Subject: Electric camera cart with crane arm and stabilised head

Hello,

We fit out camera vehicles. One customer, a riding and athletics centre, films on its own grass and gravel tracks. For them we need a small electric tracking cart with a crane arm and a three-axis stabilised camera head. We would take two a year.

The cart carries a driver and a passenger on a bench and three crew on a rear deck, 900 N each. The sheds charge at 48 V, and the site allows 4 kW of traction power. It should reach 25 km/h, and we would like to film at that speed. It must climb 1 in 10 fully loaded and cover 40 km on a charge, in dust and showers.

The head takes cameras from 8 to 35 kg, changed on location, on 3/8-16 screws. It needs endless pan, tilt from 70 degrees up to 90 down, roll of 40 degrees each way, and 120 degrees a second on each axis. The lens must work anywhere from 0.9 to 1.8 m above the ground, with the pan axis at least 0.8 m outside the cart's driver's side. Rough ground must not show in the picture.

Our crews' clamps fit 48.3 mm tube, so they need plenty of that to clamp to. A second camera of 400 N goes on the front, on the 80 mm round film mount.

With arm and mirror off, the cart must fit a 3.4 m trailer bed and a 1.6 m gate, and weigh no more than 900 kg. Driver and deck crew each need a stop within reach, and nothing may restart by itself.

This is a middle-priced product: spend on the picture, keep the cart plain. You are a small welding and machining shop, and two carts a year will not pay for dies or injection moulds. One fitter should be able to look after it.

**Design reasoning**

**What the cart has to push and carry**

Full load is about 1,285 kg: a 750 kg cart, 4,500 N of people, the front camera and the heaviest head camera. With 3% rolling resistance, as on firm gravel, a 1 in 10 slope needs 1,285 × 9.81 × 0.13 = 1,640 N. At a 285 mm wheel radius that is 467 N m at the axle.

The hardest load for the arm is a 35 kg camera under a head of about 29 kg, hung well outboard.

**Getting a lens past the wheels**

A tower behind the bench carries a hand-moved jib. The pivot is 2.19 m up and the beam runs 860 mm to its nose. A parallel rod keeps the nose plumb, and the pan axis hangs 650 mm further out. The tower stands 218 mm toward the driver's side, which gains reach where it is wanted.

| Choice | Taken | Loses, and why |
|---|---|---|
| Arm balance | Sliding counterweights | Gas strut: it holds the beam up but puts nothing behind the tower, so head and heaviest camera would tip the cart with 64 × 9.81 × 1.51 = 948 N m; with weights 408 N m remains |
| Tower | Four-chord truss | Single 48.3 × 4 tube: 408 N m over 1.34 m leans it 3°; the truss bends about 0.02° |
| Head drive | Motor with 50:1 reducer | Same motor direct: 1.4 N m holds only 4 mm of imbalance at 343 N |
| Traction battery | Lead-acid under the bench | Lithium is lighter, but the mass limit leaves room and 174 kg set low resists tipping |

**A rolling base from cart parts**

Rear axle, springs, wheels, steering gear and pedals are bought. The 4 kW motor turns 3,400 rpm through 12.3:1, which gives 29.7 km/h. The axle gives 131 N m rated, or 460 N at the ground. Rolling and air drag at 25 km/h take about 420 N on firm ground. The 520 N m peak covers the slope for short climbs.

Box rails of 80 × 50 × 3 carry the floor, battery tray and deck. The cage is 48.3 × 4 tube in slip-on fittings, so the crew's clamps fit any free length of it. A 12 mm plate on the front hoop and the rail behind it carries the 80 mm mount.

**One arm for 8 and 35 kg**

Four steel blocks of 16.7 kg ride on a steel tail that slides 300 mm inside the beam. With tail and bar about 80 kg moves, so the span is 80 × 0.30 / 0.86 = 28 kg of camera, from 7 to 35 kg.

The overhang puts (35 + 29) × 9.81 × 0.65 = 408 N m into the levelling rod, before the isolator's own weight. At 45° of lift the rod's lever is 132 mm and its force 3.1 kN. The rod ends are rated 19 kN.

Slew runs on two taper roller bearings, with a drag pad and a pin every 15°. A sprung lining holds the lift, and a pin locks it every 9°. With the head off, the pin may see an estimated 560 N m: 5.2 kN at 108 mm, or 46 MPa in its 12 mm section.

**Keeping the track out of the picture**

Four rubber buffers between two pads take the fine shake, and two 16 mm posts take lean and twist off them. Below, a universal joint lets the head hang within 15° each way. Sprung linings damp it with about 24 N m. That friction can also leave the head off plumb, by about 4° with the heaviest camera and an estimated 7° with the lightest, which roll and tilt then correct.

**Three axes, one drive**

Pan, roll and tilt each use the same drive: a 140 mm housing with motor, strain-wave reducer, crossed-roller bearing and encoder. Each gives 39 N m, with a 44 N m peak, and 140°/s.

- Pan: an estimated 3.5 kg m² brought to 120°/s in 0.25 s needs 29 N m.
- Roll and tilt turn less inertia. A 20 mm balance error costs 343 × 0.02 = 7 N m.
- The roll bearing carries 343 × 0.45 = 155 N m from the payload alone, and an estimated 200 N m with arm and tilt drive, of 258 N m allowed.

**Pieces for a shop without moulds**

| Pieces | Material | Process and what it asks |
|---|---|---|
| Chassis | S235 | Sawn, laser-cut, welded; threads in welded bosses, as 3 mm walls are too thin |
| Spindles | S355 | Plate and turned stub, welded |
| Floor, deck, seat box | 5052 sheet | Laser and bend |
| Cowl | ABS, 3 mm | Thermoformed; sloping walls, 30 mm corners |
| Cage, tower | 6061 tube | Sawn; tower bays welded, then pinned together |
| Beam; tail | 6061; S235 | Sawn box tube, milled slot |
| Slew housing, cheeks, isolator | 6061 | Milled |
| Nose bracket | 7075 | Milled |
| Drive housings, flanges | 6061 | Turned, then milled |
| Roll arm | A356 | Sand-cast, 7 mm wall, bored ends |
| Head covers, nose cover | PA12 | Powder-printed |
| Counterweights | S235, 100 mm | Flame-cut |

**Power, leads and stops**

Six 8 V batteries feed traction. A separate 24 V battery feeds the head, so traction current does not disturb it. Slip rings at slew and pan let both turn without end. A slack loop spans the lift, and at roll and tilt the leads pass through the hollow drives, except the camera's, which hangs in a loop past the tilt drive.

One stop sits on the steering column and one on the deck's rail. Either drops the main contactor and the head's relay, and only the reset button brings them back.

Without its drive the cart would roll on, so either stop also sets a spring-applied brake on the transaxle's input shaft. Holding 1 in 10 takes 1,285 × 9.81 × 0.10 × 0.285 = 359 N m at the axle. The brake's 40 N m give 40 × 12.3 = 492 N m, or 1,726 N at the ground. With rolling drag that slows the lightest rigged cart, 842 kg with its driver, at 0.24 g, and 0.35 g would tip it. A full cart stops from 25 km/h in about 15 m on the level. The controller releases the brake to drive off and sets it at standstill.

**Building and servicing it**

Weld and paint the chassis, then fit axles and steering, electrics, body and wheels. Tower and cage follow, then fork, beam, isolator and head. The weights go on last. The drives are built on the bench. With cushion, straps and leads off, each traction battery lifts straight out.

**Check against the brief**

| Target | Verdict |
|---|---|
| 3.4 × 1.6 m | Met: 3.04 × 1.39 m, wheels straight |
| 900 kg | Met on an estimate of 750 kg; to be weighed |
| Five people, 400 N in front | Strength not shown: frame, springs and axles to be worked out for 1,800 N on the bench, 2,700 N on the deck and 400 N in front, then tested; room for three beside the fenced-off weights to be worked out |
| 48 V, 4 kW | Met for traction at the motor's rating, if the controller is set to hold full-load climbs to about 8 km/h; the head's battery needs its own 24 V charger: can the sheds take one? |
| 25 km/h | Geared for 29.7 km/h, but steady travel not shown: 460 N rated against an estimated 420 N is too close; drag on gravel and grass to be measured, and the gearing set from it; likely missed on grass at full load, as even 4.5% rolling resistance, with air drag, takes about 4.2 kW in any gear: would a lower speed do there? |
| Filming at 25 km/h | Missed: 8 km/h with the arm rigged. Would the front camera, on its rigid mount and with the arm off, do for 25 km/h? |
| 1 in 10 | Met on firm ground at peak torque, 467 of 520 N m, for short climbs only; likely missed on grass, as 520 N m allows 4.5% rolling resistance and turf commonly takes more: a lower gear must be worked out |
| 40 km | Likely missed at a steady 25 km/h: about 5.5 of 8.2 kWh in 1.6 h, and lead-acid gives only some 60% of its rating at this draw; a larger pack must be sized from the maker's discharge curve, then tested |
| Cameras 8 to 35 kg, 3/8-16 | Balance worked out for 7 to 35 kg, to be checked by weighing, as nothing is spare at 35 kg; missed for the heaviest on rough ground, where a 0.3 g jolt uses up the roll bearing |
| Pan, tilt, roll | Met: endless, +80/−165°, ±50° |
| 120°/s | Met, 140°/s |
| Lens 0.9 to 1.8 m | Met, 0.79 to 2.01 m |
| 0.8 m outside driver's side | Met: 0.90 m at the worst height, lens at 0.9 m |
| 48.3 mm tube, 80 mm mount | Met |
| Steady picture; dust and showers | Missed on larger jolts; the rest to be tested |
| Two stops, no self-restart | Driver's in reach; the deck's, low and ahead of the tower, to be checked once the crew's room is fixed; no drive restarts by itself; either brakes the cart, from 25 km/h in about 15 m on firm level ground; missed downhill at speed, where the pedal must help |
| One fitter | Not shown: batteries and head weigh about 29 kg each, so lifting gear must be worked out |
| Middle price | Not costed; to be done before release |

Weak spots, and what must change:

- With the arm out the cart tips at an estimated 0.35 g, hence the limit of 8 km/h. A driver can forget the key, so a switch in the fork sets the limit too: the fitted beam presses its plunger and opens its contact. A broken lead also slows the cart. The arm comes off at its lift axle, and the fork stays on.
- On the passenger's side the pan axis reaches only about 0.47 m past the cart.
- The buffers give only a millimetre or two, so larger jolts reach the head. Damped springs with more travel, set to each camera's weight, must replace them, sized from jolts measured on the tracks.
- With a full camera the roll bearing has little reserve, so drive gently. A 0.3 g jolt uses it up: the roll drive needs a larger bearing, sized from the same jolts, though it then differs from the other two drives, and the counterweights must balance it.
- The balanced jib is up to 35 N m top-heavy and relies on its lining, which drags with up to 100 N m.
- The weights swing over the deck, as low as about 0.8 m above it with the nose fully up. The crew must clear that side before the arm moves. A rail must fence them off and slew stops keep the weights behind it, at the cost of all-round slew and so of filming on the passenger's side; room for three has to be worked out.
- The head has no brakes. When a stop cuts its power, an unbalanced camera can swing, as can the empty cradle during a change: roll and tilt need locks.
- Down 1 in 10 at 25 km/h and full load, the stop brake alone takes about 37 m and 63 kJ, so the driver must use the pedal too. Whether the brake bears that heat, and whether the rear wheels slide on wet grass, is to be tested.

The damped springs, the larger roll bearing, the head's locks, the larger pack, the lower gear, the lifting gear, the rail and the slew stops are still to be worked out, and the model that follows has none of them. All of them hold up its release.

design.py (build123d, millimetres) builds the pieces and their assembly, and ends with product, the parts list, where each made piece names the folder of its shop programs. Its other words: bodies: what moves as one, the first standing still; joins: how the copies of a body hold; joints: a tree, each at 0 in the pose drawn; stops: copies that meet at the end of a range; loops: pins that close a linkage; couples: gears, screws, belts and cables; rolls: how it runs on the floor; cables: drawn only; order: each copy with the way it comes from, and how far; show: about six seconds of the product at work; along: threaded on before the wire is fixed; bends: pressed aside as the other moves; carries: the load of its use; yearly: how many are made in a year; spec: the ratings, loads, sizes and flows of such a product; drives: what moves each axis; tools: tool points with their payload; unit: two parts of one bought reducer or screw. Part 1 of 8:

FILE: design.py
"""Electric camera tracking cart with a tube cage, truss tower, counterweighted jib and a three-axis stabilized head."""
import math
from collections import defaultdict
from contextlib import contextmanager

from build123d import *

# x runs to the driver's left, y to the rear, z up; the front axle lies at y = 0.

# Wheels and axles
WHEELBASE = 1900
TRACK = 930
TYRE_D, TYRE_W, TREAD_DEPTH, TREAD_PITCHES = 570, 260, 11, 36
AXLE_Z = TYRE_D / 2
RIM_D, RIM_OFFSET, RIM_DISC = 305, 15, 5  # 12 inch rim
STUD_CIRCLE = 101.6  # four studs, the usual cart pattern
HUB_FACE = TRACK / 2 + RIM_OFFSET
HUB_D, HUB_FLANGE_D, HUB_FLANGE_T, HUB_IN, HUB_OUT = 70, 135, 12, 64, 24
FINAL_RATIO = 12.3
MOTOR_AT, MOTOR_D, MOTOR_FACE, MOTOR_L, MOTOR_BOLTS = (118, -40), 165, -15, 250, 95  # from the rear axle
STOP_BRAKE = (150, 60, 120)  # on the input shaft, across from the motor: diameter, length, rotor

# Chassis
RAIL_X, RAIL_W, RAIL_H, BOX_WALL = 140, 50, 80, 3
RAIL_LOW, RAIL_FRONT, RAIL_REAR = 400, -277, 2580
RAIL_MID, RAIL_TOP = RAIL_LOW + RAIL_H / 2, RAIL_LOW + RAIL_H
PLATE_T, LUG_T = 8, 6
OUTRIGGER_YS, OUTRIGGER_WALL = (500, 905, 2550), 3.2
BEARER_YS, BEARER, BEARER_L, RISER = (1565, 1720, 2120, 2470), 50, 1116, 40
DECK_Z, DECK_T, DECK_W, DECK_Y, DECK_LIP = 652, 4, 1140, (1520, 2505), 45
ARCH_L, ARCH_RISE, ARCH_R = 320, 23, 20  # in the deck's lips, for the rear tyres at full bump
RISER_L = DECK_Z - DECK_T - BEARER - RAIL_TOP
TRAY_Y, TRAY_W, TRAY_T, TRAY_LIP = (935, 1510), 950, 3, 40
SPRING_W, SPRING_EYE, SPRING_BOLTS, SPRING_FLAT, LEAVES, CENTRE_BOLT = 50, 36, (36, 30), 45, 4, (12, 6)
REAR_SPRING_SPAN, REAR_EYE_Z, REAR_PACK, PAD_Z, PAD_T = 700, 368, 24, 315, 25
REAR_SPRING_X, SPRING_RAIL_Y, RAIL_STUB_YS = 280, (1524, 2290), (1680, 2120)  # wide apart, so that the tower doesn't roll the cart
REAR_EYE_YS = (WHEELBASE - REAR_SPRING_SPAN / 2, WHEELBASE + REAR_SPRING_SPAN / 2)
SHACKLE_L, SHACKLE_GAP, SHACKLE_BUSH_D, REAR_DAMPER_AHEAD = RAIL_MID - REAR_EYE_Z, 55, 25, 42
REAR_DAMPER_EYE, BUMP_STOP = (228, 365), (50, 50)  # the axle meets the stop after 35 of bump
FRONT_PACK, FRONT_SEAT_Z, SPRING_SEAT, SPRING_PLATE_Y = 20, 370, (100, 90), 8  # the seat holds the spring 22 clear of its plate
BRAKE_PIVOT, BRAKE_LEVER_L, BRAKE_THROW, BRAKE_ABUTMENT_Y = (392, -62, -15), 70, 18, -137  # from the middle of the rear axle
THREAD_BOSS, TRAY_RIB_Y, FLOOR_BRACKET_YS, FLOOR_BRACKET_L = 12, 1242, (560, 880), 370

# Front suspension and steering: all of it leans back about the axle line by the caster
CASTER, KINGPIN_LEAN, KINGPIN_AT = 5, 15, (292, 435)  # trail 25, scrub radius 56
KINGPIN_D, BOSS_D, BOSS_L = 20, 50, 170
LOWER_EYE, UPPER_EYE = (265, 343), (225, 510)
ARM_PIVOT, ARM_SPAN = (125, 42), 130  # this and the damper's top stand so high above the tower's foot
DAMPER_TOP, DAMPER_Y = (150, 126), -50
SPINDLE_GAP, SPINDLE_PLATE_T, SPINDLE_T, SPINDLE_W, SPINDLE_FOOT_X, STUB_SPIGOT, BUSH_LIP = 28, 22, 10, 50, 392, (25, 26), 3
KINGPIN_SHIM, KINGPIN_PLAY, SHIM_AT = (28, 1), 0.2, BOSS_L / 2 + BUSH_LIP  # the shim is chosen to suit the welded spindle, and sets the end play
UPPER_LUG_AT, LOWER_LUG_AT = SHIM_AT + KINGPIN_SHIM[1] + KINGPIN_PLAY, -SHIM_AT - SPINDLE_T  # along the kingpin
STEER_EYE, RACK_EYE, STEER_ARM_Z, BALL_DROP = (243, 130), (22, 130), 550, 14
TIE_Z = STEER_ARM_Z - BALL_DROP
RACK_AT, RACK_TRAVEL, RACK_FOOT_YS, WHEEL_LOCK = (230, 560), 63, (195, 265), 360
COLUMN_AT, COLUMN_RAKE, COLUMN_D, COLUMN_WALL = (185, 215, 575), 45, 40, 2
COLUMN_SPAN, COLUMN_SHAFT_D, COLUMN_PIN_AT = (32, 780), 20, 92
STRUT, STRUT_TOP, STRUT_BOLT_YS, COLUMN_FLANGE_T = (25, 40), -33, (-18, 82), 10  # along the toe board, from the column
WHEEL_D, WHEEL_RIM, WHEEL_HUB_AT, WHEEL_DISH, WHEEL_TURN = 355, 30, 785, 113, 12
SWITCH_PLATE_AT, SWITCH_PLATE_T, STOP_BUTTON_X = 730, 3, -105  # the stop button stands by the driver's right hand

# Body
FLOOR_T, FLOOR_W, FLOOR_REAR, TOE_Y, DASH_FOOT, DASH_TOP = 4, 1090, 906, 400, 215, 850
FLOOR_SCREW_YS = (450, 860)
COWL_Y, COWL_Z, COWL_HALF, COWL_NOSE_HALF = -200, (625, 860), 558, 500
COWL_CREASE_Z, COWL_BROW, COWL_DRAFT, COWL_LEAN, COWL_R, COWL_WALL = 785, (10, 848), 5, 14, 30, 3
COWL_BOLTS = [(x, z) for x in (-400, 400) for z in (700, 810)]
LAMP_X, LAMP_Z, LAMP_W, LAMP_H, LAMP_HOLE, LAMP_HOLDERS, LAMP_SCREWS = 362, 703, 226, 112, 25, (0, 78), 104
NOSE_COVER_Y, NOSE_COVER_HALF, NOSE_COVER_H, COVER_WALL = (-258, -120), 188, 132, 3
NOSE_SCREW_YS = (NOSE_COVER_Y[0] - 9, NOSE_COVER_Y[1] + 10)
SEAT_BOX_Y, SEAT_BOX_HALF, SEAT_BOX_TOP, SEAT_T, SEAT_FLANGE = (942, 1503), 505, 722, 3, 35
SEAT_SCREW_YS = (SEAT_BOX_Y[0] - 18, SEAT_BOX_Y[1] + 18)
SEAT_RIVET_ZS, SEAT_PEG_X, SWITCH_Z, PANEL_HOLE = (530, 680), 140, 650, 22.5
SEAT_PORT, SEAT_PORT_D = (160, 560), 14  # for the console's lead
SWITCHES = {"Charge socket": -135, "Isolator switch": -80, "Lamp switch": -30, "Key switch": 20, "Direction switch": 65, "Reset button": 110, "Head charge socket": 155}
CUSHION_W, CUSHION_Y, CUSHION_H = 1000, (922, 1508), 112
BACKREST_W, BACKREST_Z, BACKREST_T, BACK_STAY_X, BACK_STAY_T = 880, (965, 1228), 85, 262, 10
BACKREST_SCREW_ZS = (1030, 1160)
HIP_D, HIP_WALL, HIP_R, HIP_PATH = 28, 2, 70, [(985, 505), (985, 820), (1270, 1075), (1460, 850), (1460, 505)]
HIP_BOLT_ZS = (530, 680)

# Supply
BATTERY, BATTERY_X, BATTERY_Y, BATTERY_PITCH, BATTERY_POST = (260, 181, 283), 320, 1222.5, 181.5, 85  # BCI group GC8
BATTERY_YS = [BATTERY_Y + k * BATTERY_PITCH for k in (-1, 0, 1)]
BATTERY_LIP, BATTERY_NOTCH = 18, (270, 8)  # the seat walls are notched, so that each battery lifts straight out
BATTERY_ROD_X = (BATTERY[0] + BATTERY_LIP) / 2
TRAY_UNITS = {  # x, y, half the span of its screws
    "Head battery": (0, 1030, 100), "Converter": (0, 1145, 85), "Fuse block": (-55, 1213, 40), "Contactor": (55, 1213, 40),
    "Fuse box": (-55, 1272, 40), "Head relay": (55, 1272, 40), "Traction controller": (0, 1392, 95)}

# Cage: 48.3 x 4 tube in size 8 slip-on fittings
TUBE_D, TUBE_WALL = 48.3, 4
FITTING_D, FITTING_BORE, SOCKET, TEE_GAP, ELBOW_R, SET_L = 59, 48.6, 68, 28, 32, 12
CROSS_OFFSET, COUPLER_H, COUPLER_W, COUPLER_D, CLAMP_H = 52, 58, 50, 64, 46
HOOP_Y, HOOP_HALF, HOOP_Z = -400, 631, (640, 895)
UPRIGHT_X, UPRIGHT_Y, UPRIGHT_Z = 98, HOOP_Y + CROSS_OFFSET, (305, 928)
BUMPER_Z, BUMPER = 447, (330, 80, 25, 5)
LOW_BAR_Y, LOW_BAR_Z, LOW_BAR_L = -425, 392, 1190
SIDE_X, SILL_Z, SILL_Y = 620, RAIL_LOW - TUBE_D / 2, (315, 1550)
DASH_RAIL, POST_RAKE, STUB_TEE, STUB_L = (100, 1152), 35, 215, 262
FORE_X, CROSS_RAIL_Y = 487, -100
BRACE_Y, BRACE_RISE, REAR_RAIL_Z, REAR_RAIL_L = 1430, 30, 1125, 1380
SEAT_RAIL_HALF, SEAT_RAIL_Z, FLANGE_BOLTS, FLANGE_T = 495, 828, 48, 8
MOUNT_X, MOUNT_HALF, MOUNT_Y, MOUNT_T, MOUNT_GRID = 182, 208, (-428, 28), 12, 50
BOSS_Y, MOUNT_BOSS_D, MOUNT_BOSS_H = -350, 80, 52  # the round film mount, 80 across

# Monitors and mirror
CASE, CASE_AT, CASE_T, CASE_CLAMP_X = (570, 192, 420), (-345, 52), 9, -305
CASE_PLATE_T, CASE_BOLT_X, CASE_BOLT_YS = 5, 62, (36, 156)
EDGING, EDGING_T = (22, 12), 2
SCREEN, SCREEN_BACK, MASK_T = (472, 100, 312), 42, 10
DRIVER_SCREEN_X, RECEIVER_X, CONSOLE_AT = 155, 398, (0, 1260)
STOP_STATION_X, STOP_STATION = 300, (68, 53)  # for the crew on the deck and at the head
STALK_DEPTH = 18  # screwed in at each end
MIRROR_CLAMP_AT, MIRROR_D, MIRROR_R, MIRROR_PATH, MIRROR = 100, 10, 25, [(707, 968), (707, 1090), (757, 1185), (852, 1200)], (146, 46, 102)

# Tower: 290 box truss
TOWER_X, TOWER_Y, CHORD_PITCH, CHORD_D, CHORD_WALL = 218, 1920, 240, 50, 3
BRACE_D, BRACE_WALL = 16, 2
LONG_BAY, LONG_RUNG, LONG_SLOPE, LONG_BRACE_AT = 560, 78, 36, 90
SHORT_BAY, SHORT_RUNG, SHORT_SLOPE = 208, 30, 25
SPIGOT_D, SPIGOT_L, SPIGOT_COLLAR, TRUSS_PIN_AT = 43.7, 40, 4, 18
TOWER_PLATE_T, TOWER_BOLTS = 20, (140, 200)
TOWER_FOOT = DECK_Z + TOWER_PLATE_T
TOWER_TOP = TOWER_FOOT + 2 * LONG_BAY + SHORT_BAY + 2 * SPIGOT_COLLAR + TOWER_PLATE_T
BAY_CLEAR = CHORD_PITCH - CHORD_D

# Jib
SLEW_R, SLEW_HALF, SLEW_Z, SLEW_SEATS = 72, 66, (3, 77), (25.75, 45)
DRAG_AT, DRAG_PAD, SLEW_COVER_T = (-35, 95), (25, 10), 5  # the knob presses a pad on the tower's top: about 70 N m
INDEX_R, INDEX_ANGLE, INDEX_HOLES, INDEX_EAR_W = 125, 66, 24, 42  # the slew's plunger and its ring of holes
SPINDLE_BOLTS = 84
PIVOT_OFFSET, PIVOT_RISE, ROD_RISE = 25, 164, 186
CHEEK_W, CHEEK_T, CHEEK_IN, CHEEK_SCREWS, CHEEK_HOLE_AT = 86, 20, 46, 34, 85
LIFT_BEARING, SECTOR_T, SECTOR_SCREWS, LINING = (20, 47, 14), 7.5, 25, (30, 1)
SECTOR_DOWEL, SECTOR_DOWELS = (10, 24), 42  # two dowels carry the lock pin's torque from the sector into the pivot block
LIFT_LOCK_AT, LIFT_PIN_AT, LIFT_STEP = 70, 108, 9  # the lever drags or clamps, the pin locks
LEAD_TUBE, LEAD_TUBE_AT = (25, 19, 200), (10, -56)  # holds the head's leads clear of the tower as the jib slews
JIB_L, LIFT, LIFT_RANGE = 860, 9, 45
BEAM, BEAM_WALL, BEAM_LOW, BEAM_SPAN = (60, 100), 4, 14, (-185, 880)
TAIL, TAIL_WALL, TAIL_SPAN, TAIL_SCREWS = (50, 80), 5, (-790, 335), (-165, -108, -78)
TAIL_TRAVEL, TAIL_SLOT_W = (-40, 260), 21  # the tail slides in the beam to balance any camera up to 35 kg
TAIL_PLAY = 0.8  # under the guide's flange: room for the tolerance of the tube's wall and for its coat
TAIL_SET_SCREWS, THUMB_SCREW_AT = [(-150, y) for y in (40, 76)], (175, 21)
BLOCK_DROP, PIVOT_BLOCK_L, PIVOT_SCREWS, NOSE_SCREWS = 20, 110, (-44, -22, 22, 44), (-62, -32)
NUT_PLATE_T, NUT_PLATE_W = 10, 38
STOP_D = 35  # the fork's spacers: the beam's back meets them at both ends of the lift
WEIGHT, WEIGHT_AT, WEIGHT_HOLE, HANDLE, WEIGHT_BAR_L = (180, 131, 100), (-715, 70), (-22, 25), (130, 58, 12), 490
ROD_D, ROD_L, ROD_START, ADJUSTER_L = 25, 268, 32, 100
TURNBUCKLE, ROD_STUD_L, ROD_STUD_IN = (18, 90, 40), 140, 25  # across flats, length, depth of its threads; a turn tips the nose 1.1 degrees
POST_W, POST_T, POST_IN, POST_Z, POST_CAP = 66, 10, 31, (-45, 264), 26
POST_SCREWS = [(16, -52), (68, -42), (68, -124)]

# Isolator, from the jib's nose pin
SHELF_Z, SHELF_T, ELBOW_X, ELBOW_PIN_D, ELBOW_RANGE, ELBOW_STOP_R = -50, 24, 220, 30, 60, 33
ELBOW_GROOVE, ELBOW_STEP, DOG, STOP_PIN_L, STOP_PIN_TURNS = (13, 7), 25, (8.5, 6.25), 50, 4  # screwed in, the stop pin locks the elbow
ARM_Z, ARM_W, ARM_END = (-48, 7), 90, 520
BLOCK_X, BLOCK_Z, BLOCK_LIP = 560, (-60, 42), 476
PAN_X, PAD, BUFFER_H, BUFFER_GRID = 650, (174, 110), 20, (56, 36)
LOWER_PAD_Z, UPPER_PAD_T = (-60, -26), 38
GUIDE_Y, GUIDE, GUIDE_BUSH = 41, (16, 90), (20, 32)  # two posts take the head's twist and lean off the buffers
CROSS_Z, CROSS, SWING_RANGE, EAR_IN, EAR_T = -144, (72, 36), 15, 38.5, 17
YOKE_W, YOKE_TOP, FORK_W, FORK_BASE, HANGER_KEY_AT = 60, 72, 34, (-96, -70), 15.5
SWING_BUFFER, SWING_BUFFER_AT, PIVOT_STUD, THRUST_BEARING = (18, 16), 22, (15, 50), (12, 26, 4)

# Head. One drive serves all three axes; its z = 0 is the reducer's seat, and the output looks along +z
DRIVE_D, DRIVE_FLAT, DRIVE_L, DRIVE_RATIO = 140, 60, 86, 50
GEAR_D, GEAR_FLANGE, GEAR_BODY, GEAR_DEPTH, GEAR_OUT, GEAR_BOLTS, GEAR_OUT_D, GEAR_OUT_BOLTS = 115, 9, 90, 27.5, 21, 102, 76, 57  # strain wave unit 25
GEAR_IN_Z, GEAR_IN_D, GEAR_IN_BOLTS, GEAR_SHAFT, GEAR_BORE = -34.5, 42, 35.5, 35, 29
STATOR_Z = -40
CAVITY_D, CAVITY_Z, END_PLATE_T, STANDOFF_R, STANDOFF_L = 112, -63, 9, 48.5, 10
BOARD_D, BOARD_HOLE, BOARD_T, BOARD_NOTCH = 110, 30, 1.6, (42, 16)
BOARD_Z = CAVITY_Z - END_PLATE_T - STANDOFF_L
READER_SCREWS = [(-9, 40), (9, 40)]
COVER_BOLTS, PAD_SCREWS, PORT_Z, PORT_D = 126, [(y, z) for y in (-28, 28) for z in (-16, -56)], -69, 10
CABLE_TUBE_D, CABLE_TUBE_Z, LINK_FLOOR, LINK_PILOT = 25, (-78, 40.5), 36, 0.8
TUBE_BEARING, TUBE_BEARING_Z, ENCODER_BORE = (25, 42, 9), -70, 24
COVER_CAVITY, COVER_DEPTH, SLIP_BOLTS = 24, 27, 38  # the board's mated plugs stand 17.6 high, and their wires have 9 to turn in
NECK_D, NECK_BORE, NECK_TOP = 80, 68, 96
FOOT_T, FOOT_W, TENON, TENON_AT, TENON_SCREWS = 14, 72, (53, 33, 44), -50, [(16, -35), (32, -51)]
TENON_R, BOW_PLAY = 7, 0.5  # the bow's groove takes the beam as extruded, 0.3 over size
PAN_BEAM, PAN_BEAM_WALL, PAN_BEAM_END, PAN_BEAM_SCREWS = (40, 60), 4, -364, (-305, -235)
TRIM_PITCH, TRIM_STEPS = 17.5, (-1, 0, 1, 2)  # the bow is set along the beam until the head hangs plumb
ROLL_X, ROLL_DROP, BOW_T, BOW_CHAMFER, BOW_WALL = -346, 458, 32, 8, 5
ROLL_ARM_D, ROLL_ARM_WALL, ROLL_ARM_X, ROLL_ARM_R, ROLL_HUB_D, ROLL_HUB_SPAN = 104, 7, 74, 72, 120, (20, 130)
ROLL_SPIGOT, ROLL_BORE_L, ROLL_SCREW_AT, ROLL_SCREW_ANGLES = 110, 24, 31, (-100, -50, 0, 50, 100)
TILT_X, TILT_Y, ADAPTER_T, ADAPTER_SPIGOT, ADAPTER_L = 462, -150, 16, 94, 26
PAD_MID = (PAD_SCREWS[0][1] + PAD_SCREWS[1][1]) / 2
ROLL_ARM_Y, ROLL_ARM_END = TILT_Y + PAD_MID, TILT_X - DRIVE_FLAT - ADAPTER_T
TILT_FACE, CRADLE, CRADLE_Z, CRADLE_SCREWS = 41, (77, 25), (-178, 205), [(x, z) for x in (-26, 26) for z in (-38, 38)]
ROLL_RANGE, TILT_RANGE = 50, (-165, 80)
CAMERA_BASE, DOVETAIL_SPAN, DOVETAIL_BASE, DOVETAIL = -92, (-85, 65), (90, 6), (54, 9.6)  # studio dovetail, 60 degrees
PLATFORM_Z, PLATFORM = CAMERA_BASE - DOVETAIL_BASE[1], (130, 264, 20)
CAMERA_TRAVEL, PLATFORM_TRAVEL = (-55, 65), (-52, 8)  # fore and aft, and in height: they bring the camera's weight onto the tilt axis
CAMERA_Y, CAMERA_SLOT, GYRO_Y = 110, (-5.2, 125), -45  # here the camera balances the tilt drive; the slots also bring the lens onto the roll axis
FULL_CAMERA_Y = 41  # where a 35 kg camera does so

SEAT_GRIP = 0.02  # interference of a bearing ring that is pressed home
THIN_PLAY = 0.02  # the head's thin bearings keep their clearance: their outer rings slide into H7 seats with medium retaining compound
BEND_RADIUS = 1.5  # inside, in sheet thicknesses
EDGE_BREAK = 0.3  # on pieces too long or heavy to tumble: sheets and sawn ends are dressed by hand, milled pieces in their programs
PITCH = {3: 0.5, 4: 0.7, 5: 0.8, 6: 1, 8: 1.25, 10: 1.5, 12: 1.75, 16: 2, 20: 2.5}
X, Y, Z, ORIGIN = Vector(1, 0, 0), Vector(0, 1, 0), Vector(0, 0, 1), Vector(0, 0, 0)
ADD, CUT, KEEP = Mode.ADD, Mode.SUBTRACT, Mode.INTERSECT
UP = (Align.CENTER, Align.CENTER, Align.MIN)
SIDES = (1, -1)


def sin(degrees):
    return math.sin(math.radians(degrees))


def cos(degrees):
    return math.cos(math.radians(degrees))


def tan(degrees):
    return math.tan(math.radians(degrees))


def circle(d, count, start=0, z=0):
    """Points evenly spaced on a bolt circle."""
    return [(d / 2 * cos(start + 360 * k / count), d / 2 * sin(start + 360 * k / count), z) for k in range(count)]


def grid(x, y, z=0):
    """The four corners of a centred hole pattern."""
    return [(a * x, b * y, z) for a in SIDES for b in SIDES]


def about(size, middle=0):
    return middle - size / 2, middle + size / 2


# Sizes that follow from those above
POST_DOWN, STUB_DOWN = Vector(0, sin(POST_RAKE), -cos(POST_RAKE)), Vector(0, -cos(POST_RAKE), -sin(POST_RAKE))
POST_TOP = Vector(0, *DASH_RAIL) + STUB_DOWN * STUB_TEE
POST_FOOT = POST_TOP + POST_DOWN * ((POST_TOP.Z - SILL_Z) / cos(POST_RAKE))
COWL_RAIL = POST_TOP + POST_DOWN * ((POST_TOP.Z - HOOP_Z[1]) / cos(POST_RAKE))
BRACE_UP, BRACE_FOOT = Vector(0, cos(BRACE_RISE), sin(BRACE_RISE)), Vector(0, BRACE_Y, SILL_Z)
BRACE_TOP = BRACE_FOOT + BRACE_UP * ((OUTRIGGER_YS[2] - BRACE_Y) / cos(BRACE_RISE))
FLOOR_Z = RAIL_TOP + FLOOR_T / 2
DASH_KNEE = (DASH_FOOT, FLOOR_Z + TOE_Y - DASH_FOOT)
COLUMN_WAY = Vector(0, cos(COLUMN_RAKE), sin(COLUMN_RAKE))
TOE_AT = (TOE_Y + FLOOR_Z - COLUMN_AT[1] - COLUMN_AT[2]) * cos(COLUMN_RAKE) + FLOOR_T / 2
DASH = Plane(Vector(0, *DASH_KNEE) - Vector(0, cos(COWL_DRAFT), sin(COWL_DRAFT)) * FLOOR_T / 2, X, (0, cos(COWL_DRAFT), sin(COWL_DRAFT)))
COWL_FACE = Plane((0, COWL_Y, COWL_Z[0]), X, (0, -cos(COWL_DRAFT), sin(COWL_DRAFT)))
FRONT_AXLE = Pos(0, 0, AXLE_Z) * Rot(-CASTER, 0, 0) * Pos(0, 0, -AXLE_Z)
TIE_L = STEER_EYE[0] - RACK_EYE[0]


def on_chassis(y, z):
    """The height, in the leaning front axle, at which its y meets the chassis' level z."""
    return AXLE_Z + (z - AXLE_Z + y * sin(CASTER)) / cos(CASTER)


def by_kingpin(out, along):
    """The x and z of a point that lies so far outside the kingpin and so far up it."""
    return KINGPIN_AT[0] + out * cos(KINGPIN_LEAN) - along * sin(KINGPIN_LEAN), KINGPIN_AT[1] + out * sin(KINGPIN_LEAN) + along * cos(KINGPIN_LEAN)


TOWER_FOOT_Z, LUG_FOOT_Z = on_chassis(-ARM_SPAN / 2, RAIL_TOP), on_chassis(ARM_SPAN / 2 + PLATE_T, RAIL_TOP)
ARM_PIVOT_Z = TOWER_FOOT_Z + ARM_PIVOT[1]
DAMPER_ENDS = {"Damper": (LOWER_EYE, (DAMPER_TOP[0], TOWER_FOOT_Z + DAMPER_TOP[1])), "Rear damper": (REAR_DAMPER_EYE, (DAMPER_TOP[0], RAIL_TOP + DAMPER_TOP[1]))}


def on_slope(plane, x, z):
    """The point of a leaning wall at that x and height."""
    return plane.origin + X * x + plane.y_dir * ((z - plane.origin.Z) / plane.y_dir.Z)


# ---------------------------------------------------------------- features


def outline(points):
    """A closed sketch through (u, v) or (u, v, corner radius)."""
    with BuildSketch(mode=Mode.PRIVATE) as sketch:
        Polygon(*[p[:2] for p in points], align=None)
        for radius in {p[2] for p in points if len(p) > 2 and p[2]}:
            corners = [p[:2] for p in points if p[2:] == (radius,)]
            fillet([v for v in sketch.vertices() if any(math.dist((v.X, v.Y), c) < 1e-6 for c in corners)], radius)
    return sketch.sketch


def prism(points, span, along="z", mode=ADD):
    """An outline, extruded over a span: (x, y) along z, (x, z) along y or (y, z) along x."""
    plane, way = {"z": (Plane.XY, Z), "y": (Plane.XZ, Y), "x": (Plane.YZ, X)}[along]
    sketch = outline(points) if isinstance(points, list) else points
    with Locations(Location()):
        extrude(Pos(way * span[0]) * (plane * sketch), span[1] - span[0], dir=way, mode=mode)


def oblong(u, v, r=0):
    return [(u[0], v[0], r), (u[1], v[0], r), (u[1], v[1], r), (u[0], v[1], r)]


def block(x, y, z, r=0, along="z", mode=ADD):
    """A block between limits, with the edges along one axis rounded."""
    u, v, span = {"z": (x, y, z), "y": (x, z, y), "x": (y, z, x)}[along]
    prism(oblong(u, v, r), span, along, mode)


def pegs(d, points, way, length, mode=ADD):
    with Locations(*[Plane(p, z_dir=way) for p in points]):
        Cylinder(d / 2, length, align=UP, mode=mode)


def holes(d, points, way, depth):
    pegs(d, points, way, depth, CUT)


def tapped(size, points, way, depth):
    """Blind threads, with the tap drill's hole below them."""
    holes(size, points, way, depth)
    holes(round(size - PITCH[size], 1), points, way, depth + 2 * PITCH[size])


def seat(d, point, way, depth):
    """A bore that fits, with its lead-in."""
    holes(d, [point], way, depth)
    with Locations(Plane(point, z_dir=way)):
        Cone(d / 2 + 0.6, d / 2, 0.6, align=UP, mode=CUT)


def counterbored(size, points, way, depth, sink):
    clear, head = {4: (4.5, 8), 6: (6.6, 11), 8: (9, 15), 10: (11, 18), 16: (17.5, 26)}[size]
    holes(clear, points, way, depth)
    holes(head, points, way, sink)


def rod(a, b, d, mode=ADD):
    run = Vector(b) - Vector(a)
    pegs(d, [a], run, run.length, mode)


def disc(d, span, at=(0, 0), mode=ADD):
    rod((*at, span[0]), (*at, span[1]), d, mode)


def hexagon(flats, span, mode=ADD):
    prism([p[:2] for p in circle(flats / cos(30), 6)], span, mode=mode)


def spun(points, mode=ADD):
    """A (radius, z) outline, revolved about z."""
    revolve(Plane.XZ * outline(points), Axis.Z, mode=mode)


def turned(points, lead=0.5):
    """A turned outline (radius, z), counter-clockwise; each square outer corner gets a lead-in chamfer."""
    cut = []
    for a, p, b in zip(points[-1:] + points[:-1], points, points[1:] + points[:1]):
        u, v = Vector(*p) - Vector(*a), Vector(*b) - Vector(*p)
        if p[0] > 0 and u.cross(v).Z > 0 and abs(u.dot(v)) < 1e-9 and min(u.length, v.length) > 2.5 * lead:
            cut += [tuple(Vector(*p) - u.normalized() * lead)[:2], tuple(Vector(*p) + v.normalized() * lead)[:2]]
        else:
            cut.append(p)
    spun(cut)


def sleeve(d, bore, span, lead=0.5):
    turned([(bore / 2, span[0]), (d / 2, span[0]), (d / 2, span[1]), (bore / 2, span[1])], lead)


def pipe(d, wall, length):
    disc(d, (0, length))
    disc(d - 2 * wall, (0, length), mode=CUT)


def box_tube(w, h, wall, length):
    block(about(w), about(h), (0, length), wall)
    block(about(w - 2 * wall), about(h - 2 * wall), (0, length), mode=CUT)


def folded(path, t, span):
    """Sheet folded along a (y, z) middle line, over a span of x."""
    line = [Vector(*p) for p in path]
    ways = [(b - a).normalized() for a, b in zip(line, line[1:])]
    skins = {1: [], -1: []}
    for p, before, after in zip(line, ways[:1] + ways, ways + ways[-1:]):
        turn, shift = before.cross(after).Z, Z.cross(before + after) * (t / 2 / (1 + before.dot(after)))
        for side, skin in skins.items():
            skin.append((*tuple(p + shift * side)[:2], 0 if abs(turn) < 1e-9 else t * (BEND_RADIUS + (turn * side < 0))))
    prism(skins[-1] + skins[1][::-1], span, "x")


def break_edges(sheet, t):
    """Chamfers the outline of a flat or folded blank on both faces: the edges of its cut faces, but for those across its thickness."""
    cut = [face for face in sheet.faces() if any(abs(edge.length - t) < 1e-6 for edge in face.edges())]
    chamfer([edge for face in cut for edge in face.edges() if abs(edge.length - t) > 1e-6], EDGE_BREAK)


def break_ends(section):
    """Chamfers both sawn ends of a section that lies along z."""
    ends = section.faces().sort_by(Axis.Z)
    chamfer(ends[0].edges() + ends[-1].edges(), EDGE_BREAK)


def bent(path, radius, d, wall=0, mode=ADD):
    """Rod or tube bent through the corners of a path."""
    with BuildLine(mode=Mode.PRIVATE) as centre:
        FilletPolyline(*path, radius=radius)
    start = Plane(path[0], z_dir=Vector(path[1]) - Vector(path[0]))
    inner = [Wire.make_circle(d / 2 - wall, start)] if wall else []
    sweep(Face(Wire.make_circle(d / 2, start), inner), centre.wire(), mode=mode)


def lofted(rows, mode=ADD):
    """A smooth body through rounded oblongs (z, x limits, y limits, corner radius)."""
    loft([Pos(0, 0, z) * outline(oblong(x, y, r)) for z, x, y, r in rows], mode=mode)


def thread(size, points, way, length, male=False, pitch=None):
    """The threads of a bought part."""
    return [{"male": male, "d": size, "pitch": pitch or PITCH[size], "from": tuple(Vector(p)), "to": tuple(Vector(p) + Vector(way) * length)} for p in points]


# ---------------------------------------------------------------- standard parts
# Every screw that has no lock nut goes in with medium threadlocker.


def make_cap_screw(d, length):
    head = {3: 5.5, 4: 7, 6: 10, 8: 13, 10: 16, 12: 18, 16: 24}[d]
    with BuildPart() as screw:
        spun([(0, -length), (0.4 * d, -length), (d / 2, 0.1 * d - length), (d / 2, 0), (head / 2, 0), (head / 2, 0.9 * d), (0.45 * head, d), (0, d)])
        hexagon(0.8 * d, (0.45 * d, d), CUT)
    return screw.part


def make_button_screw(d, length):
    head, high = {4: (7.6, 2.2), 6: (10.5, 3.3), 10: (17.5, 5.5)}[d]
    with BuildPart() as screw:
        spun([(0, -length), (0.4 * d, -length), (d / 2, 0.1 * d - length), (d / 2, 0), (head / 2, 0), (head / 2, 0.15 * high), (0.42 * head, 0.6 * high), (0.26 * head, high), (0, high)])
        hexagon(0.62 * d, (0.3 * high, high), CUT)
    return screw.part


def make_bolt(d, length):
    flats, high = {6: (10, 4), 10: (16, 6.4), 12: (18, 7.5)}[d]
    with BuildPart() as bolt:
        spun([(0, -length), (d / 2 - 0.6, -length), (d / 2, 0.6 - length), (d / 2, 0), (0, 0)])
        hexagon(flats, (0, high))
    return bolt.part


def make_set_screw(d, length):
    with BuildPart() as screw:
        spun([(0, -length), (d / 2 - 0.6, -length), (d / 2, 0.6 - length), (d / 2, 0), (0, 0)])
        hexagon(d / 2, (-0.39 * length, 0), CUT)
    return screw.part


def make_lock_nut(d):
    flats, high, top = {4: (7, 3.2, 5), 6: (10, 5.2, 7), 10: (16, 8.4, 11.4), 12: (18, 10.8, 14.4), 16: (24, 14.8, 19.6)}[d]
    with BuildPart() as nut:
        hexagon(flats, (0, high))
        spun([(0, high), (0.47 * flats, high), (0.4 * flats, top), (0, top)])
        disc(d, (0, top), mode=CUT)
    return nut.part


def make_jam_nut(d):
    with BuildPart() as nut:
        hexagon({10: 16, 12: 18, 20: 30}[d], (0, d / 2))
        disc(d, (0, d / 2), mode=CUT)
    return nut.part


def washer(d, bore, t):
    with BuildPart() as ring:
        pipe(d, (d - bore) / 2, t)
    return ring.part


def make_washer(d):
    return washer(*{6: (12, 6.4, 1.6), 10: (20, 10.5, 2), 12: (24, 13, 2.5)}[d])


def make_stud(d, length):
    with BuildPart() as stud:
        sleeve(d, 0, (-length, 0), 0.6)
    return stud.part


def make_thumb_screw(length):
    with BuildPart() as screw:
        spun([(0, -length), (2.4, -length), (3, 0.6 - length), (3, 0), (5, 0), (5, 4), (8, 4), (8, 11, 1), (0, 11)])
    return screw.part


DISC_SPRINGS = {"Lever spring": (20, 10.2, 1.1, 0.45), "Pivot spring": (25, 12.2, 1.5, 0.55)}  # DIN 2093 A: outside, bore, thickness, free height of the cone


def spring_stack(name):
    """Two nested discs, pressed by three quarters of their travel."""
    _, _, t, free = DISC_SPRINGS[name]
    return 2 * t + free / 4


def disc_spring(name):
    d, bore, t, free = DISC_SPRINGS[name]
    with BuildPart() as spring:
        spun([(d / 2, 0), (d / 2, t), (bore / 2, t + free / 4), (bore / 2, free / 4)])
    return spring.part


def make_dowel(d, length):
    with BuildPart() as dowel:
        sleeve(d, 0, (0, length), 0.1 * d)
    return dowel.part


def make_rivet(d, grip):
    with BuildPart() as rivet:
        spun([(0, -grip - 0.6 * d), (0.5 * d, -grip - 0.45 * d), (0.875 * d, -grip), (d / 2, -grip), (d / 2, 0), (0.875 * d, 0), (0.5 * d, 0.45 * d), (0, 0.6 * d)])
    return rivet.part


def make_tapping_screw(d, length):
    with BuildPart() as screw:
        spun([(0, -length), (0.1 * d, -length), (d / 2, 0.8 * d - length), (d / 2, 0), (0.95 * d, 0), (0.95 * d, 0.45 * d), (0.6 * d, 0.83 * d), (0, 0.83 * d)])
    return screw.part


def spring_pin(d, length):
    with BuildPart() as pin:
        sleeve(d, 0.62 * d, (0, length), 0.3)
        block((0, d), about(0.12 * d), (0, length), mode=CUT)
    return pin.part


def flanged_bush(bore, d, length, flange, t):
    """The flange's underside lies on z = 0, the bush below it."""
    with BuildPart() as bush:
        turned([(bore / 2, t - length), (d / 2, t - length), (d / 2, 0), (flange / 2, 0), (flange / 2, t), (bore / 2, t)], 0.3)
    return bush.part


def make_large_washer():
    return washer(18, 6.4, 1.6)


def grommet(hole, bore, panel):
    """The panel lies from z = 0 down."""
    r, lip = hole / 2, hole / 2 + 2.5
    with BuildPart() as ring:
        spun([(bore / 2, -panel - 3), (r - 0.5, -panel - 3), (r + 0.8, -panel - 0.5), (r + 0.8, -panel), (r, -panel), (r, 0), (lip, 0), (lip, 2, 1), (bore / 2, 2)])
    return ring.part


def box_plug(w, h, wall, hole=0):
    """Its lid lies on z = 0, its ribbed skirt goes into the tube below."""
    with BuildPart() as plug:
        block(about(w - 0.4), about(h - 0.4), (0, 3), wall)
        block(about(w - 2 * wall + 0.04), about(h - 2 * wall + 0.04), (-14, 0), 3)
        block(about(w - 2 * wall - 5), about(h - 2 * wall - 5), (-14, 0), 2, mode=CUT)
        if hole:
            disc(hole, (0, 3), mode=CUT)
    return plug.part


def bearing_ring(bore, d, width, outer):
    split = bore + 0.32 * (d - bore)
    with BuildPart() as ring:
        sleeve(*((d, split + 0.1) if outer else (split, bore)), (0, width), 0.3)
    return ring.part


def make_rod_end():
    with BuildPart() as body:
        rod((0, -6, 0), (0, 6, 0), 32)
        spun([(0, -54), (5, -54), (6, -52.5), (6, -21), (6.7, -17.8), (5.9, -13.5), (0, -13.5)])
        Sphere(22.23 / 2 + 0.03, mode=CUT)
    return body.part


def make_rod_end_ball():
    with BuildPart() as ball:
        Sphere(22.23 / 2)
        Box(24, 16, 24, mode=KEEP)
        rod((0, -8, 0), (0, 8, 0), 12, CUT)
    return ball.part


# ---------------------------------------------------------------- chassis

RAIL_SCREW_YS = (*NOSE_SCREW_YS, *RACK_FOOT_YS, *FLOOR_SCREW_YS, *SEAT_SCREW_YS)
DECK_SCREW_XS = [s * SEAT_RAIL_HALF + t * FLANGE_BOLTS for s in SIDES for t in SIDES]
TOWER_BOLT_XS = [TOWER_X + s * TOWER_BOLTS[0] for s in SIDES]
TRAY_SCREWS = [(x + s * half, y) for x, y, half in TRAY_UNITS.values() for s in SIDES]
BATTERY_RODS = [(s * BATTERY_X + x, BATTERY_Y + y) for s in SIDES for x, y, _ in grid(BATTERY_ROD_X, BATTERY_PITCH / 2)]


def make_chassis_rail():
    with BuildPart() as rail:
        box_tube(RAIL_W, RAIL_H, BOX_WALL, RAIL_REAR - RAIL_FRONT)
        holes(THREAD_BOSS, [(0, RAIL_H / 2, y - RAIL_FRONT) for y in RAIL_SCREW_YS], -Y, BOX_WALL)
        holes(THREAD_BOSS, [(0, -RAIL_H / 2, WHEELBASE - RAIL_FRONT)], Y, BOX_WALL)
    return rail.part


def make_thread_boss():  # welded flush into a tube's wall, which is too thin for a thread
    with BuildPart() as boss:
        sleeve(THREAD_BOSS - 0.1, 0, (-THREAD_BOSS, 0))
        holes(6, [ORIGIN], -Z, THREAD_BOSS)
    return boss.part


def make_spring_rail():
    with BuildPart() as rail:
        box_tube(RAIL_W, RAIL_H, BOX_WALL, SPRING_RAIL_Y[1] - SPRING_RAIL_Y[0])
        holes(SHACKLE_BUSH_D - 0.03, [(-RAIL_W / 2, 0, REAR_EYE_YS[1] - SPRING_RAIL_Y[0])], X, RAIL_W)
    return rail.part


def make_rail_stub():
    with BuildPart() as stub:
        box_tube(RAIL_W, RAIL_H, BOX_WALL, REAR_SPRING_X - RAIL_X - RAIL_W)
    return stub.part


def make_cross_member():  # backs the front spring's plate
    with BuildPart() as member:
        box_tube(RISER, RISER, BOX_WALL, 2 * RAIL_X - RAIL_W)
    return member.part


def make_floor_bracket():
    with BuildPart() as bracket:
        prism([(0, 4 - RAIL_H), (FLOOR_BRACKET_L, -22, 8), (FLOOR_BRACKET_L, 0), (0, 0)], (0, LUG_T))
        break_edges(bracket, LUG_T)
    return bracket.part


def make_rail_plug():
    return box_plug(RAIL_W, RAIL_H, BOX_WALL)


def make_outrigger():
    with BuildPart() as tube:
        pipe(TUBE_D, OUTRIGGER_WALL, 2 * (SIDE_X - TEE_GAP))
    return tube.part


def make_nose_plate():
    with BuildPart() as plate:
        block(about(2 * RAIL_X + RAIL_W + 16), (RAIL_LOW - BUMPER_Z - 8, RAIL_TOP - BUMPER_Z), (0, PLATE_T), 5)
        break_edges(plate, PLATE_T)
        holes(11, [(s * UPRIGHT_X, 0, 0) for s in SIDES], Z, PLATE_T)
    return plate.part


def make_spring_plate():
    with BuildPart() as plate:
        block(about(2 * RAIL_X + RAIL_W - 20), about(110), (0, PLATE_T), 6)
        break_edges(plate, PLATE_T)
    return plate.part


def make_spring_seat():
    """The spring lies on z = 0 and x runs to the rear; the mitred top gives the caster."""
    top = [(x, on_chassis(x, RAIL_LOW - PLATE_T) - FRONT_SEAT_Z) for x in about(SPRING_SEAT[0])]
    with BuildPart() as wedge:
        prism([(top[0][0], 0), (top[1][0], 0), top[1], top[0]], about(SPRING_SEAT[1]), "y")
        holes(10, grid(*SPRING_BOLTS), Z, 30)
        holes(CENTRE_BOLT[0] + 0.5, [ORIGIN], Z, 30)
    return wedge.part


def make_bump_stop():
    d, high = BUMP_STOP
    with BuildPart() as stop:
        spun([(3.3, 0), (d / 2, 0), (d / 2, 8), (0.34 * d, high, 6), (8, high), (8, 6), (3.3, 6)])
    return stop.part


def make_spring_clamp():
    with BuildPart() as plate:
        block(about(2 * SPRING_BOLTS[0] + 32), about(2 * SPRING_BOLTS[1] + 32), (0, PLATE_T), 10)
        holes(11, grid(*SPRING_BOLTS), Z, PLATE_T)
        holes(CENTRE_BOLT[0] + 0.5, [ORIGIN], Z, PLATE_T)
    return plate.part


def make_spring_hanger():
    with BuildPart() as lug:
        prism([(-24, -24, 20), (24, -24, 20), (24, 85, 4), (-24, 85, 4)], (0, LUG_T))
        holes(12.5, [ORIGIN], Z, LUG_T)
    return lug.part


def make_shackle_plate():  # lets the spring lengthen as it flattens
    with BuildPart() as link:
        block(about(40), (-20, SHACKLE_L + 20), (0, LUG_T), 18)
        holes(12.5, [ORIGIN, Y * SHACKLE_L], Z, LUG_T)
    return link.part


def make_shackle_bush():
    with BuildPart() as bush:
        sleeve(SHACKLE_BUSH_D, 12.1, about(RAIL_W))
        sleeve(18, 12.1, about(SHACKLE_GAP), 0.3)
    return bush.part


def make_damper_tower():
    pivot, top = (Vector(x - RAIL_X, z) for x, z in (ARM_PIVOT, DAMPER_TOP))
    with BuildPart() as tower:
        prism([(-36, 0), (22, 0), (22, 60), (30, top.Y + 20, 14), (-10, top.Y + 20, 14), (-36, pivot.Y + 16, 20)], (0, PLATE_T))
        holes(12.5, [pivot, top], Z, PLATE_T)
    return tower.part


def make_arm_lug():
    rise = ARM_PIVOT_Z - LUG_FOOT_Z
    with BuildPart() as lug:
        prism([(-36, 0), (22, 0), (4, rise + 19, 14), (-36, rise + 19, 14)], (0, PLATE_T))
        holes(12.5, [(ARM_PIVOT[0] - RAIL_X, rise, 0)], Z, PLATE_T)
    return lug.part


def make_deck_riser():
    with BuildPart() as riser:
        box_tube(RISER, RISER, BOX_WALL, RISER_L)
    return riser.part


def make_deck_bearer():
    with BuildPart() as bearer:
        box_tube(BEARER, BEARER, BOX_WALL, BEARER_L)
        holes(THREAD_BOSS, [(0, BEARER / 2, BEARER_L / 2 + x) for x in DECK_SCREW_XS], -Y, BOX_WALL)
        holes(18, [(0, BEARER / 2, BEARER_L / 2 + x) for x in TOWER_BOLT_XS], -Y, BEARER)
    return bearer.part


def make_bearer_sleeve():  # keeps the tower's bolts from crushing the bearer
    with BuildPart() as spacer:
        sleeve(17.9, 13, (0, BEARER))
    return spacer.part


TRAY_PATH = [(TRAY_Y[0], -TRAY_LIP), (TRAY_Y[0], -TRAY_T / 2), (TRAY_Y[1], -TRAY_T / 2), (TRAY_Y[1], -TRAY_LIP)]


def make_battery_tray():
    with BuildPart() as tray:
        folded(TRAY_PATH, TRAY_T, about(TRAY_W))
        break_edges(tray, TRAY_T)
        holes(6.6, TRAY_SCREWS + BATTERY_RODS, -Z, TRAY_T)
    return tray.part


def make_tray_rib():  # under the middle batteries
    with BuildPart() as rib:
        prism([(-TRAY_W / 2, 0), (-TRAY_W / 2, TRAY_T - TRAY_LIP, 12), (TRAY_W / 2, TRAY_T - TRAY_LIP, 12), (TRAY_W / 2, 0)], (0, LUG_T))
        break_edges(rib, LUG_T)
    return rib.part


# ---------------------------------------------------------------- suspension, steering and drive


def leaf_spring(half, rise, pack):
    """Leaves of evenly stepped lengths, flat in the middle on z = 0, with a centre bolt and an eye at each end."""
    leaf, free = pack / LEAVES, half - SPRING_FLAT
    camber = max(0, rise - SPRING_EYE / 2 + leaf - pack + 2)
    side = [(SPRING_FLAT + free * n / LEAVES, k * leaf + camber * n / LEAVES) for k in range(LEAVES) for n in (k, k + 1)] + [(half, pack + camber), (SPRING_FLAT, pack)]
    with BuildPart() as spring:
        prism(side + [(-y, z) for y, z in side[::-1]], about(SPRING_W), "x")
        disc(CENTRE_BOLT[0], (-CENTRE_BOLT[1], pack + CENTRE_BOLT[1]))  # head and nut, which locate it
        eyes = [(-SPRING_W / 2, s * half, rise) for s in SIDES]
        pegs(SPRING_EYE, eyes, X, SPRING_W)
        holes(12.1, eyes, X, SPRING_W)
    return spring.part


def make_rear_spring():
    return leaf_spring(REAR_SPRING_SPAN / 2, REAR_EYE_Z - PAD_Z, REAR_PACK)


def make_front_spring():
    return leaf_spring(LOWER_EYE[0], FRONT_SEAT_Z - LOWER_EYE[1], FRONT_PACK)


def make_upper_arm():
    eye = Vector(UPPER_EYE[0] - ARM_PIVOT[0], 0, UPPER_EYE[1] - ARM_PIVOT_Z)
    with BuildPart() as arm:
        for s in SIDES:
            rod((0, s * 42, 0), eye + Y * s * 6, 18)
        for centre, width in ((ORIGIN, ARM_SPAN), (eye, BOSS_D)):
            pegs(30, [centre - Y * width / 2], Y, width)
            holes(12.1, [centre - Y * width / 2], Y, width)
    return arm.part

def damper(name):
    length, reach = math.dist(*DAMPER_ENDS[name]), -DAMPER_Y - BOSS_D / 2 - LUG_T
    with BuildPart() as strut:
        spun([(0, 10), (8, 10), (8, 22), (17, 26), (17, 135), (14, 138), (14, length - 28), (7, length - 24), (7, length - 10), (0, length - 10)])
        for z, y in ((0, reach), (length, 15)):
            rod((0, -15, z), (0, y, z), 28)
            rod((0, -15, z), (0, y, z), 12.1, CUT)
    return strut.part


def make_damper():
    return damper("Damper")


def make_rear_damper():
    return damper("Rear damper")


def make_kingpin_boss():
    length, seat = BOSS_L, 22
    with BuildPart() as boss:
        turned([(13, 0), (BOSS_D / 2, 0), (BOSS_D / 2, length), (13, length), (13, length - seat), (11, length - seat), (11, seat), (13, seat)])
    return boss.part


def make_carrier_cheek():
    (x0, z0), (x1, z1), seam = LOWER_EYE, UPPER_EYE, BOSS_L / 2 - 13
    with BuildPart() as cheek:
        prism([(x0 - 17, z0 - 19, 16), (x0 + 20, z0 - 19, 4), (*by_kingpin(5, -seam), 3), (*by_kingpin(5, seam), 3), (x1 + 12, z1 + 19, 4), (x1 - 25, z1 + 19, 16)], (0, LUG_T))
        holes(12.5, [LOWER_EYE, UPPER_EYE], Z, LUG_T)
    return cheek.part


def make_kingpin_bush():
    return flanged_bush(KINGPIN_D, 26, 20, 32, BUSH_LIP)


def make_kingpin_shim():  # DIN 988
    return washer(KINGPIN_SHIM[0], KINGPIN_D + 0.1, KINGPIN_SHIM[1])


KINGPIN_L = UPPER_LUG_AT - LOWER_LUG_AT + 1  # the head stays clear, so that the nut can't draw the lugs together


def make_kingpin():
    shank = KINGPIN_D / 2 - 0.025
    with BuildPart() as pin:
        turned([(0, -34), (8, -34), (8, 0), (shank, 0), (shank, KINGPIN_L), (15, KINGPIN_L), (15, KINGPIN_L + 8), (0, KINGPIN_L + 8)], 0.8)
    return pin.part


def make_spindle_plate():
    """The dropped spindle seen from the front: it leans with the kingpin, and its foot stands upright inside the wheel."""
    face = lambda out, z: (KINGPIN_AT[0] + out / cos(KINGPIN_LEAN) - (z - KINGPIN_AT[1]) * tan(KINGPIN_LEAN), z)
    (low, high), outer = about(64, AXLE_Z), SPINDLE_GAP + SPINDLE_PLATE_T
    with BuildPart() as plate:
        prism([(*face(SPINDLE_GAP, low), 5), (SPINDLE_FOOT_X, low, 5), (SPINDLE_FOOT_X, high, 12), (*face(outer, high + 45), 60), face(outer, STEER_ARM_Z), face(SPINDLE_GAP, STEER_ARM_Z)], (0, SPINDLE_W))
        holes(STUB_SPIGOT[0], [(SPINDLE_FOOT_X, AXLE_Z, SPINDLE_W / 2)], -X, 40)
    return plate.part


def spindle_lug(hole):
    with BuildPart() as lug:
        prism([(SPINDLE_GAP, -SPINDLE_W / 2), (SPINDLE_GAP, SPINDLE_W / 2), (-24, 24, 22), (-24, -24, 22)], (0, SPINDLE_T))
        holes(hole, [ORIGIN], Z, SPINDLE_T)
    return lug.part


def make_spindle_lug():
    return spindle_lug(16.3)


def make_upper_lug():
    return spindle_lug(KINGPIN_D + 0.3)


def make_steering_arm():  # on the spindle's top, clear of the kingpin's way in
    x, y = STEER_EYE
    inner, outer = about(36, by_kingpin(SPINDLE_GAP + SPINDLE_PLATE_T / 2, 0)[0] - (STEER_ARM_Z - KINGPIN_AT[1] - 10) * tan(KINGPIN_LEAN))
    with BuildPart() as arm:
        prism([(inner, -32, 6), (outer, -32, 6), (outer, 45, 40), (x + 10, y + 19, 15), (x - 31, y + 19, 15), (inner, 30, 40)], (0, SPINDLE_T))
        holes(12.2, [STEER_EYE], Z, SPINDLE_T)
    return arm.part


def make_ball_spacer():  # leaves the rod end room to tilt
    return pin_spacer(20, BALL_DROP)


HUB_SEATS = (-HUB_IN + 19, HUB_OUT - 19)  # the shoulders of the two wheel bearings, from the wheel's seat


def make_stub_axle():
    collar, seat, end, r = SPINDLE_FOOT_X - HUB_FACE, HUB_SEATS[0] - 15, HUB_SEATS[1] + 11, STUB_SPIGOT[0] / 2 - 0.1
    root = collar - STUB_SPIGOT[1]
    with BuildPart() as axle:
        turned([(0, root), (r, root), (r, collar), (20, collar), (20, seat - 18), (16, seat - 8), (16, seat), (12.5, seat), (12.5, end + 3),
                (8, end + 3), (8, end + 31), (0, end + 31)], 0.8)
    return axle.part


def make_front_hub():
    r, bore, low, high = HUB_D / 2, (52 - SEAT_GRIP) / 2, *HUB_SEATS
    with BuildPart() as hub:
        turned([(bore, -HUB_IN), (r, -HUB_IN), (r, -HUB_FLANGE_T), (HUB_FLANGE_D / 2, -HUB_FLANGE_T), (HUB_FLANGE_D / 2, 0), (r, 0), (r, HUB_OUT), (bore, HUB_OUT),
                (bore, high), (23, high), (23, low), (bore, low)], 0.8)
        holes(13, circle(STUD_CIRCLE, 4, 45), -Z, HUB_FLANGE_T)
    return hub.part


STUD_L, STUD_PITCH, NUT_SEAT_Z, NUT_SEAT_R = 24, 1.25, 1.2, 7  # M12 x 1.25 studs and 60 degree seats, as on a cart wheel


def make_wheel_stud():
    length = HUB_FLANGE_T + STUD_L
    with BuildPart() as stud:
        spun([(0, -length), (5.4, -length), (6, 0.6 - length), (6, -10.5), (6.52, -10), (6.52, 0), (10, 0), (10, 4), (0, 4)])
    return stud.part


def make_wheel_nut():
    with BuildPart() as nut:
        hexagon(19, (5, 16))
        spun([(0, 0), (NUT_SEAT_R, 0), (NUT_SEAT_R + 4 * tan(30), 4), (NUT_SEAT_R + 4 * tan(30), 5), (0, 5)])
        disc(12, (0, 16), mode=CUT)
    return nut.part


def make_hub_spacer():
    with BuildPart() as spacer:
        sleeve(32, 25.2, HUB_SEATS)
    return spacer.part


def make_hub_washer():
    with BuildPart() as ring:
        sleeve(32, 16.5, (0, 6))
    return ring.part


def make_wheel_bearing_inner():
    return bearing_ring(25, 52, 15, False)


def make_wheel_bearing_outer():
    return bearing_ring(25, 52, 15, True)


def make_rim():
    r, inner, outer = RIM_D / 2, -RIM_OFFSET - 95, -RIM_OFFSET + 95
    with BuildPart() as rim:
        spun([(HUB_D / 2 + 0.5, 0), (80, 0), (r - 24, 22), (r - 24, inner + 40), (r - 4, inner + 26), (r - 4, inner - 4), (r + 15, inner - 4), (r + 15, inner), (r, inner), (r, inner + 28),
              (r - 20, inner + 42), (r - 20, outer - 42), (r, outer - 28), (r, outer), (r + 15, outer), (r + 15, outer + 4), (r - 4, outer + 4), (r - 4, outer - 26), (r - 24, outer - 40),
              (r - 24, 28), (79, RIM_DISC), (HUB_D / 2 + 0.5, RIM_DISC)])
        holes(2 * NUT_SEAT_R, circle(STUD_CIRCLE, 4, 45), Z, RIM_DISC)
        with Locations(*circle(STUD_CIRCLE, 4, 45, NUT_SEAT_Z)):
            Cone(NUT_SEAT_R, NUT_SEAT_R + 4 * tan(30), 4, align=UP, mode=CUT)
        holes(34, circle(206, 8), Z, 30)
    return rim.part
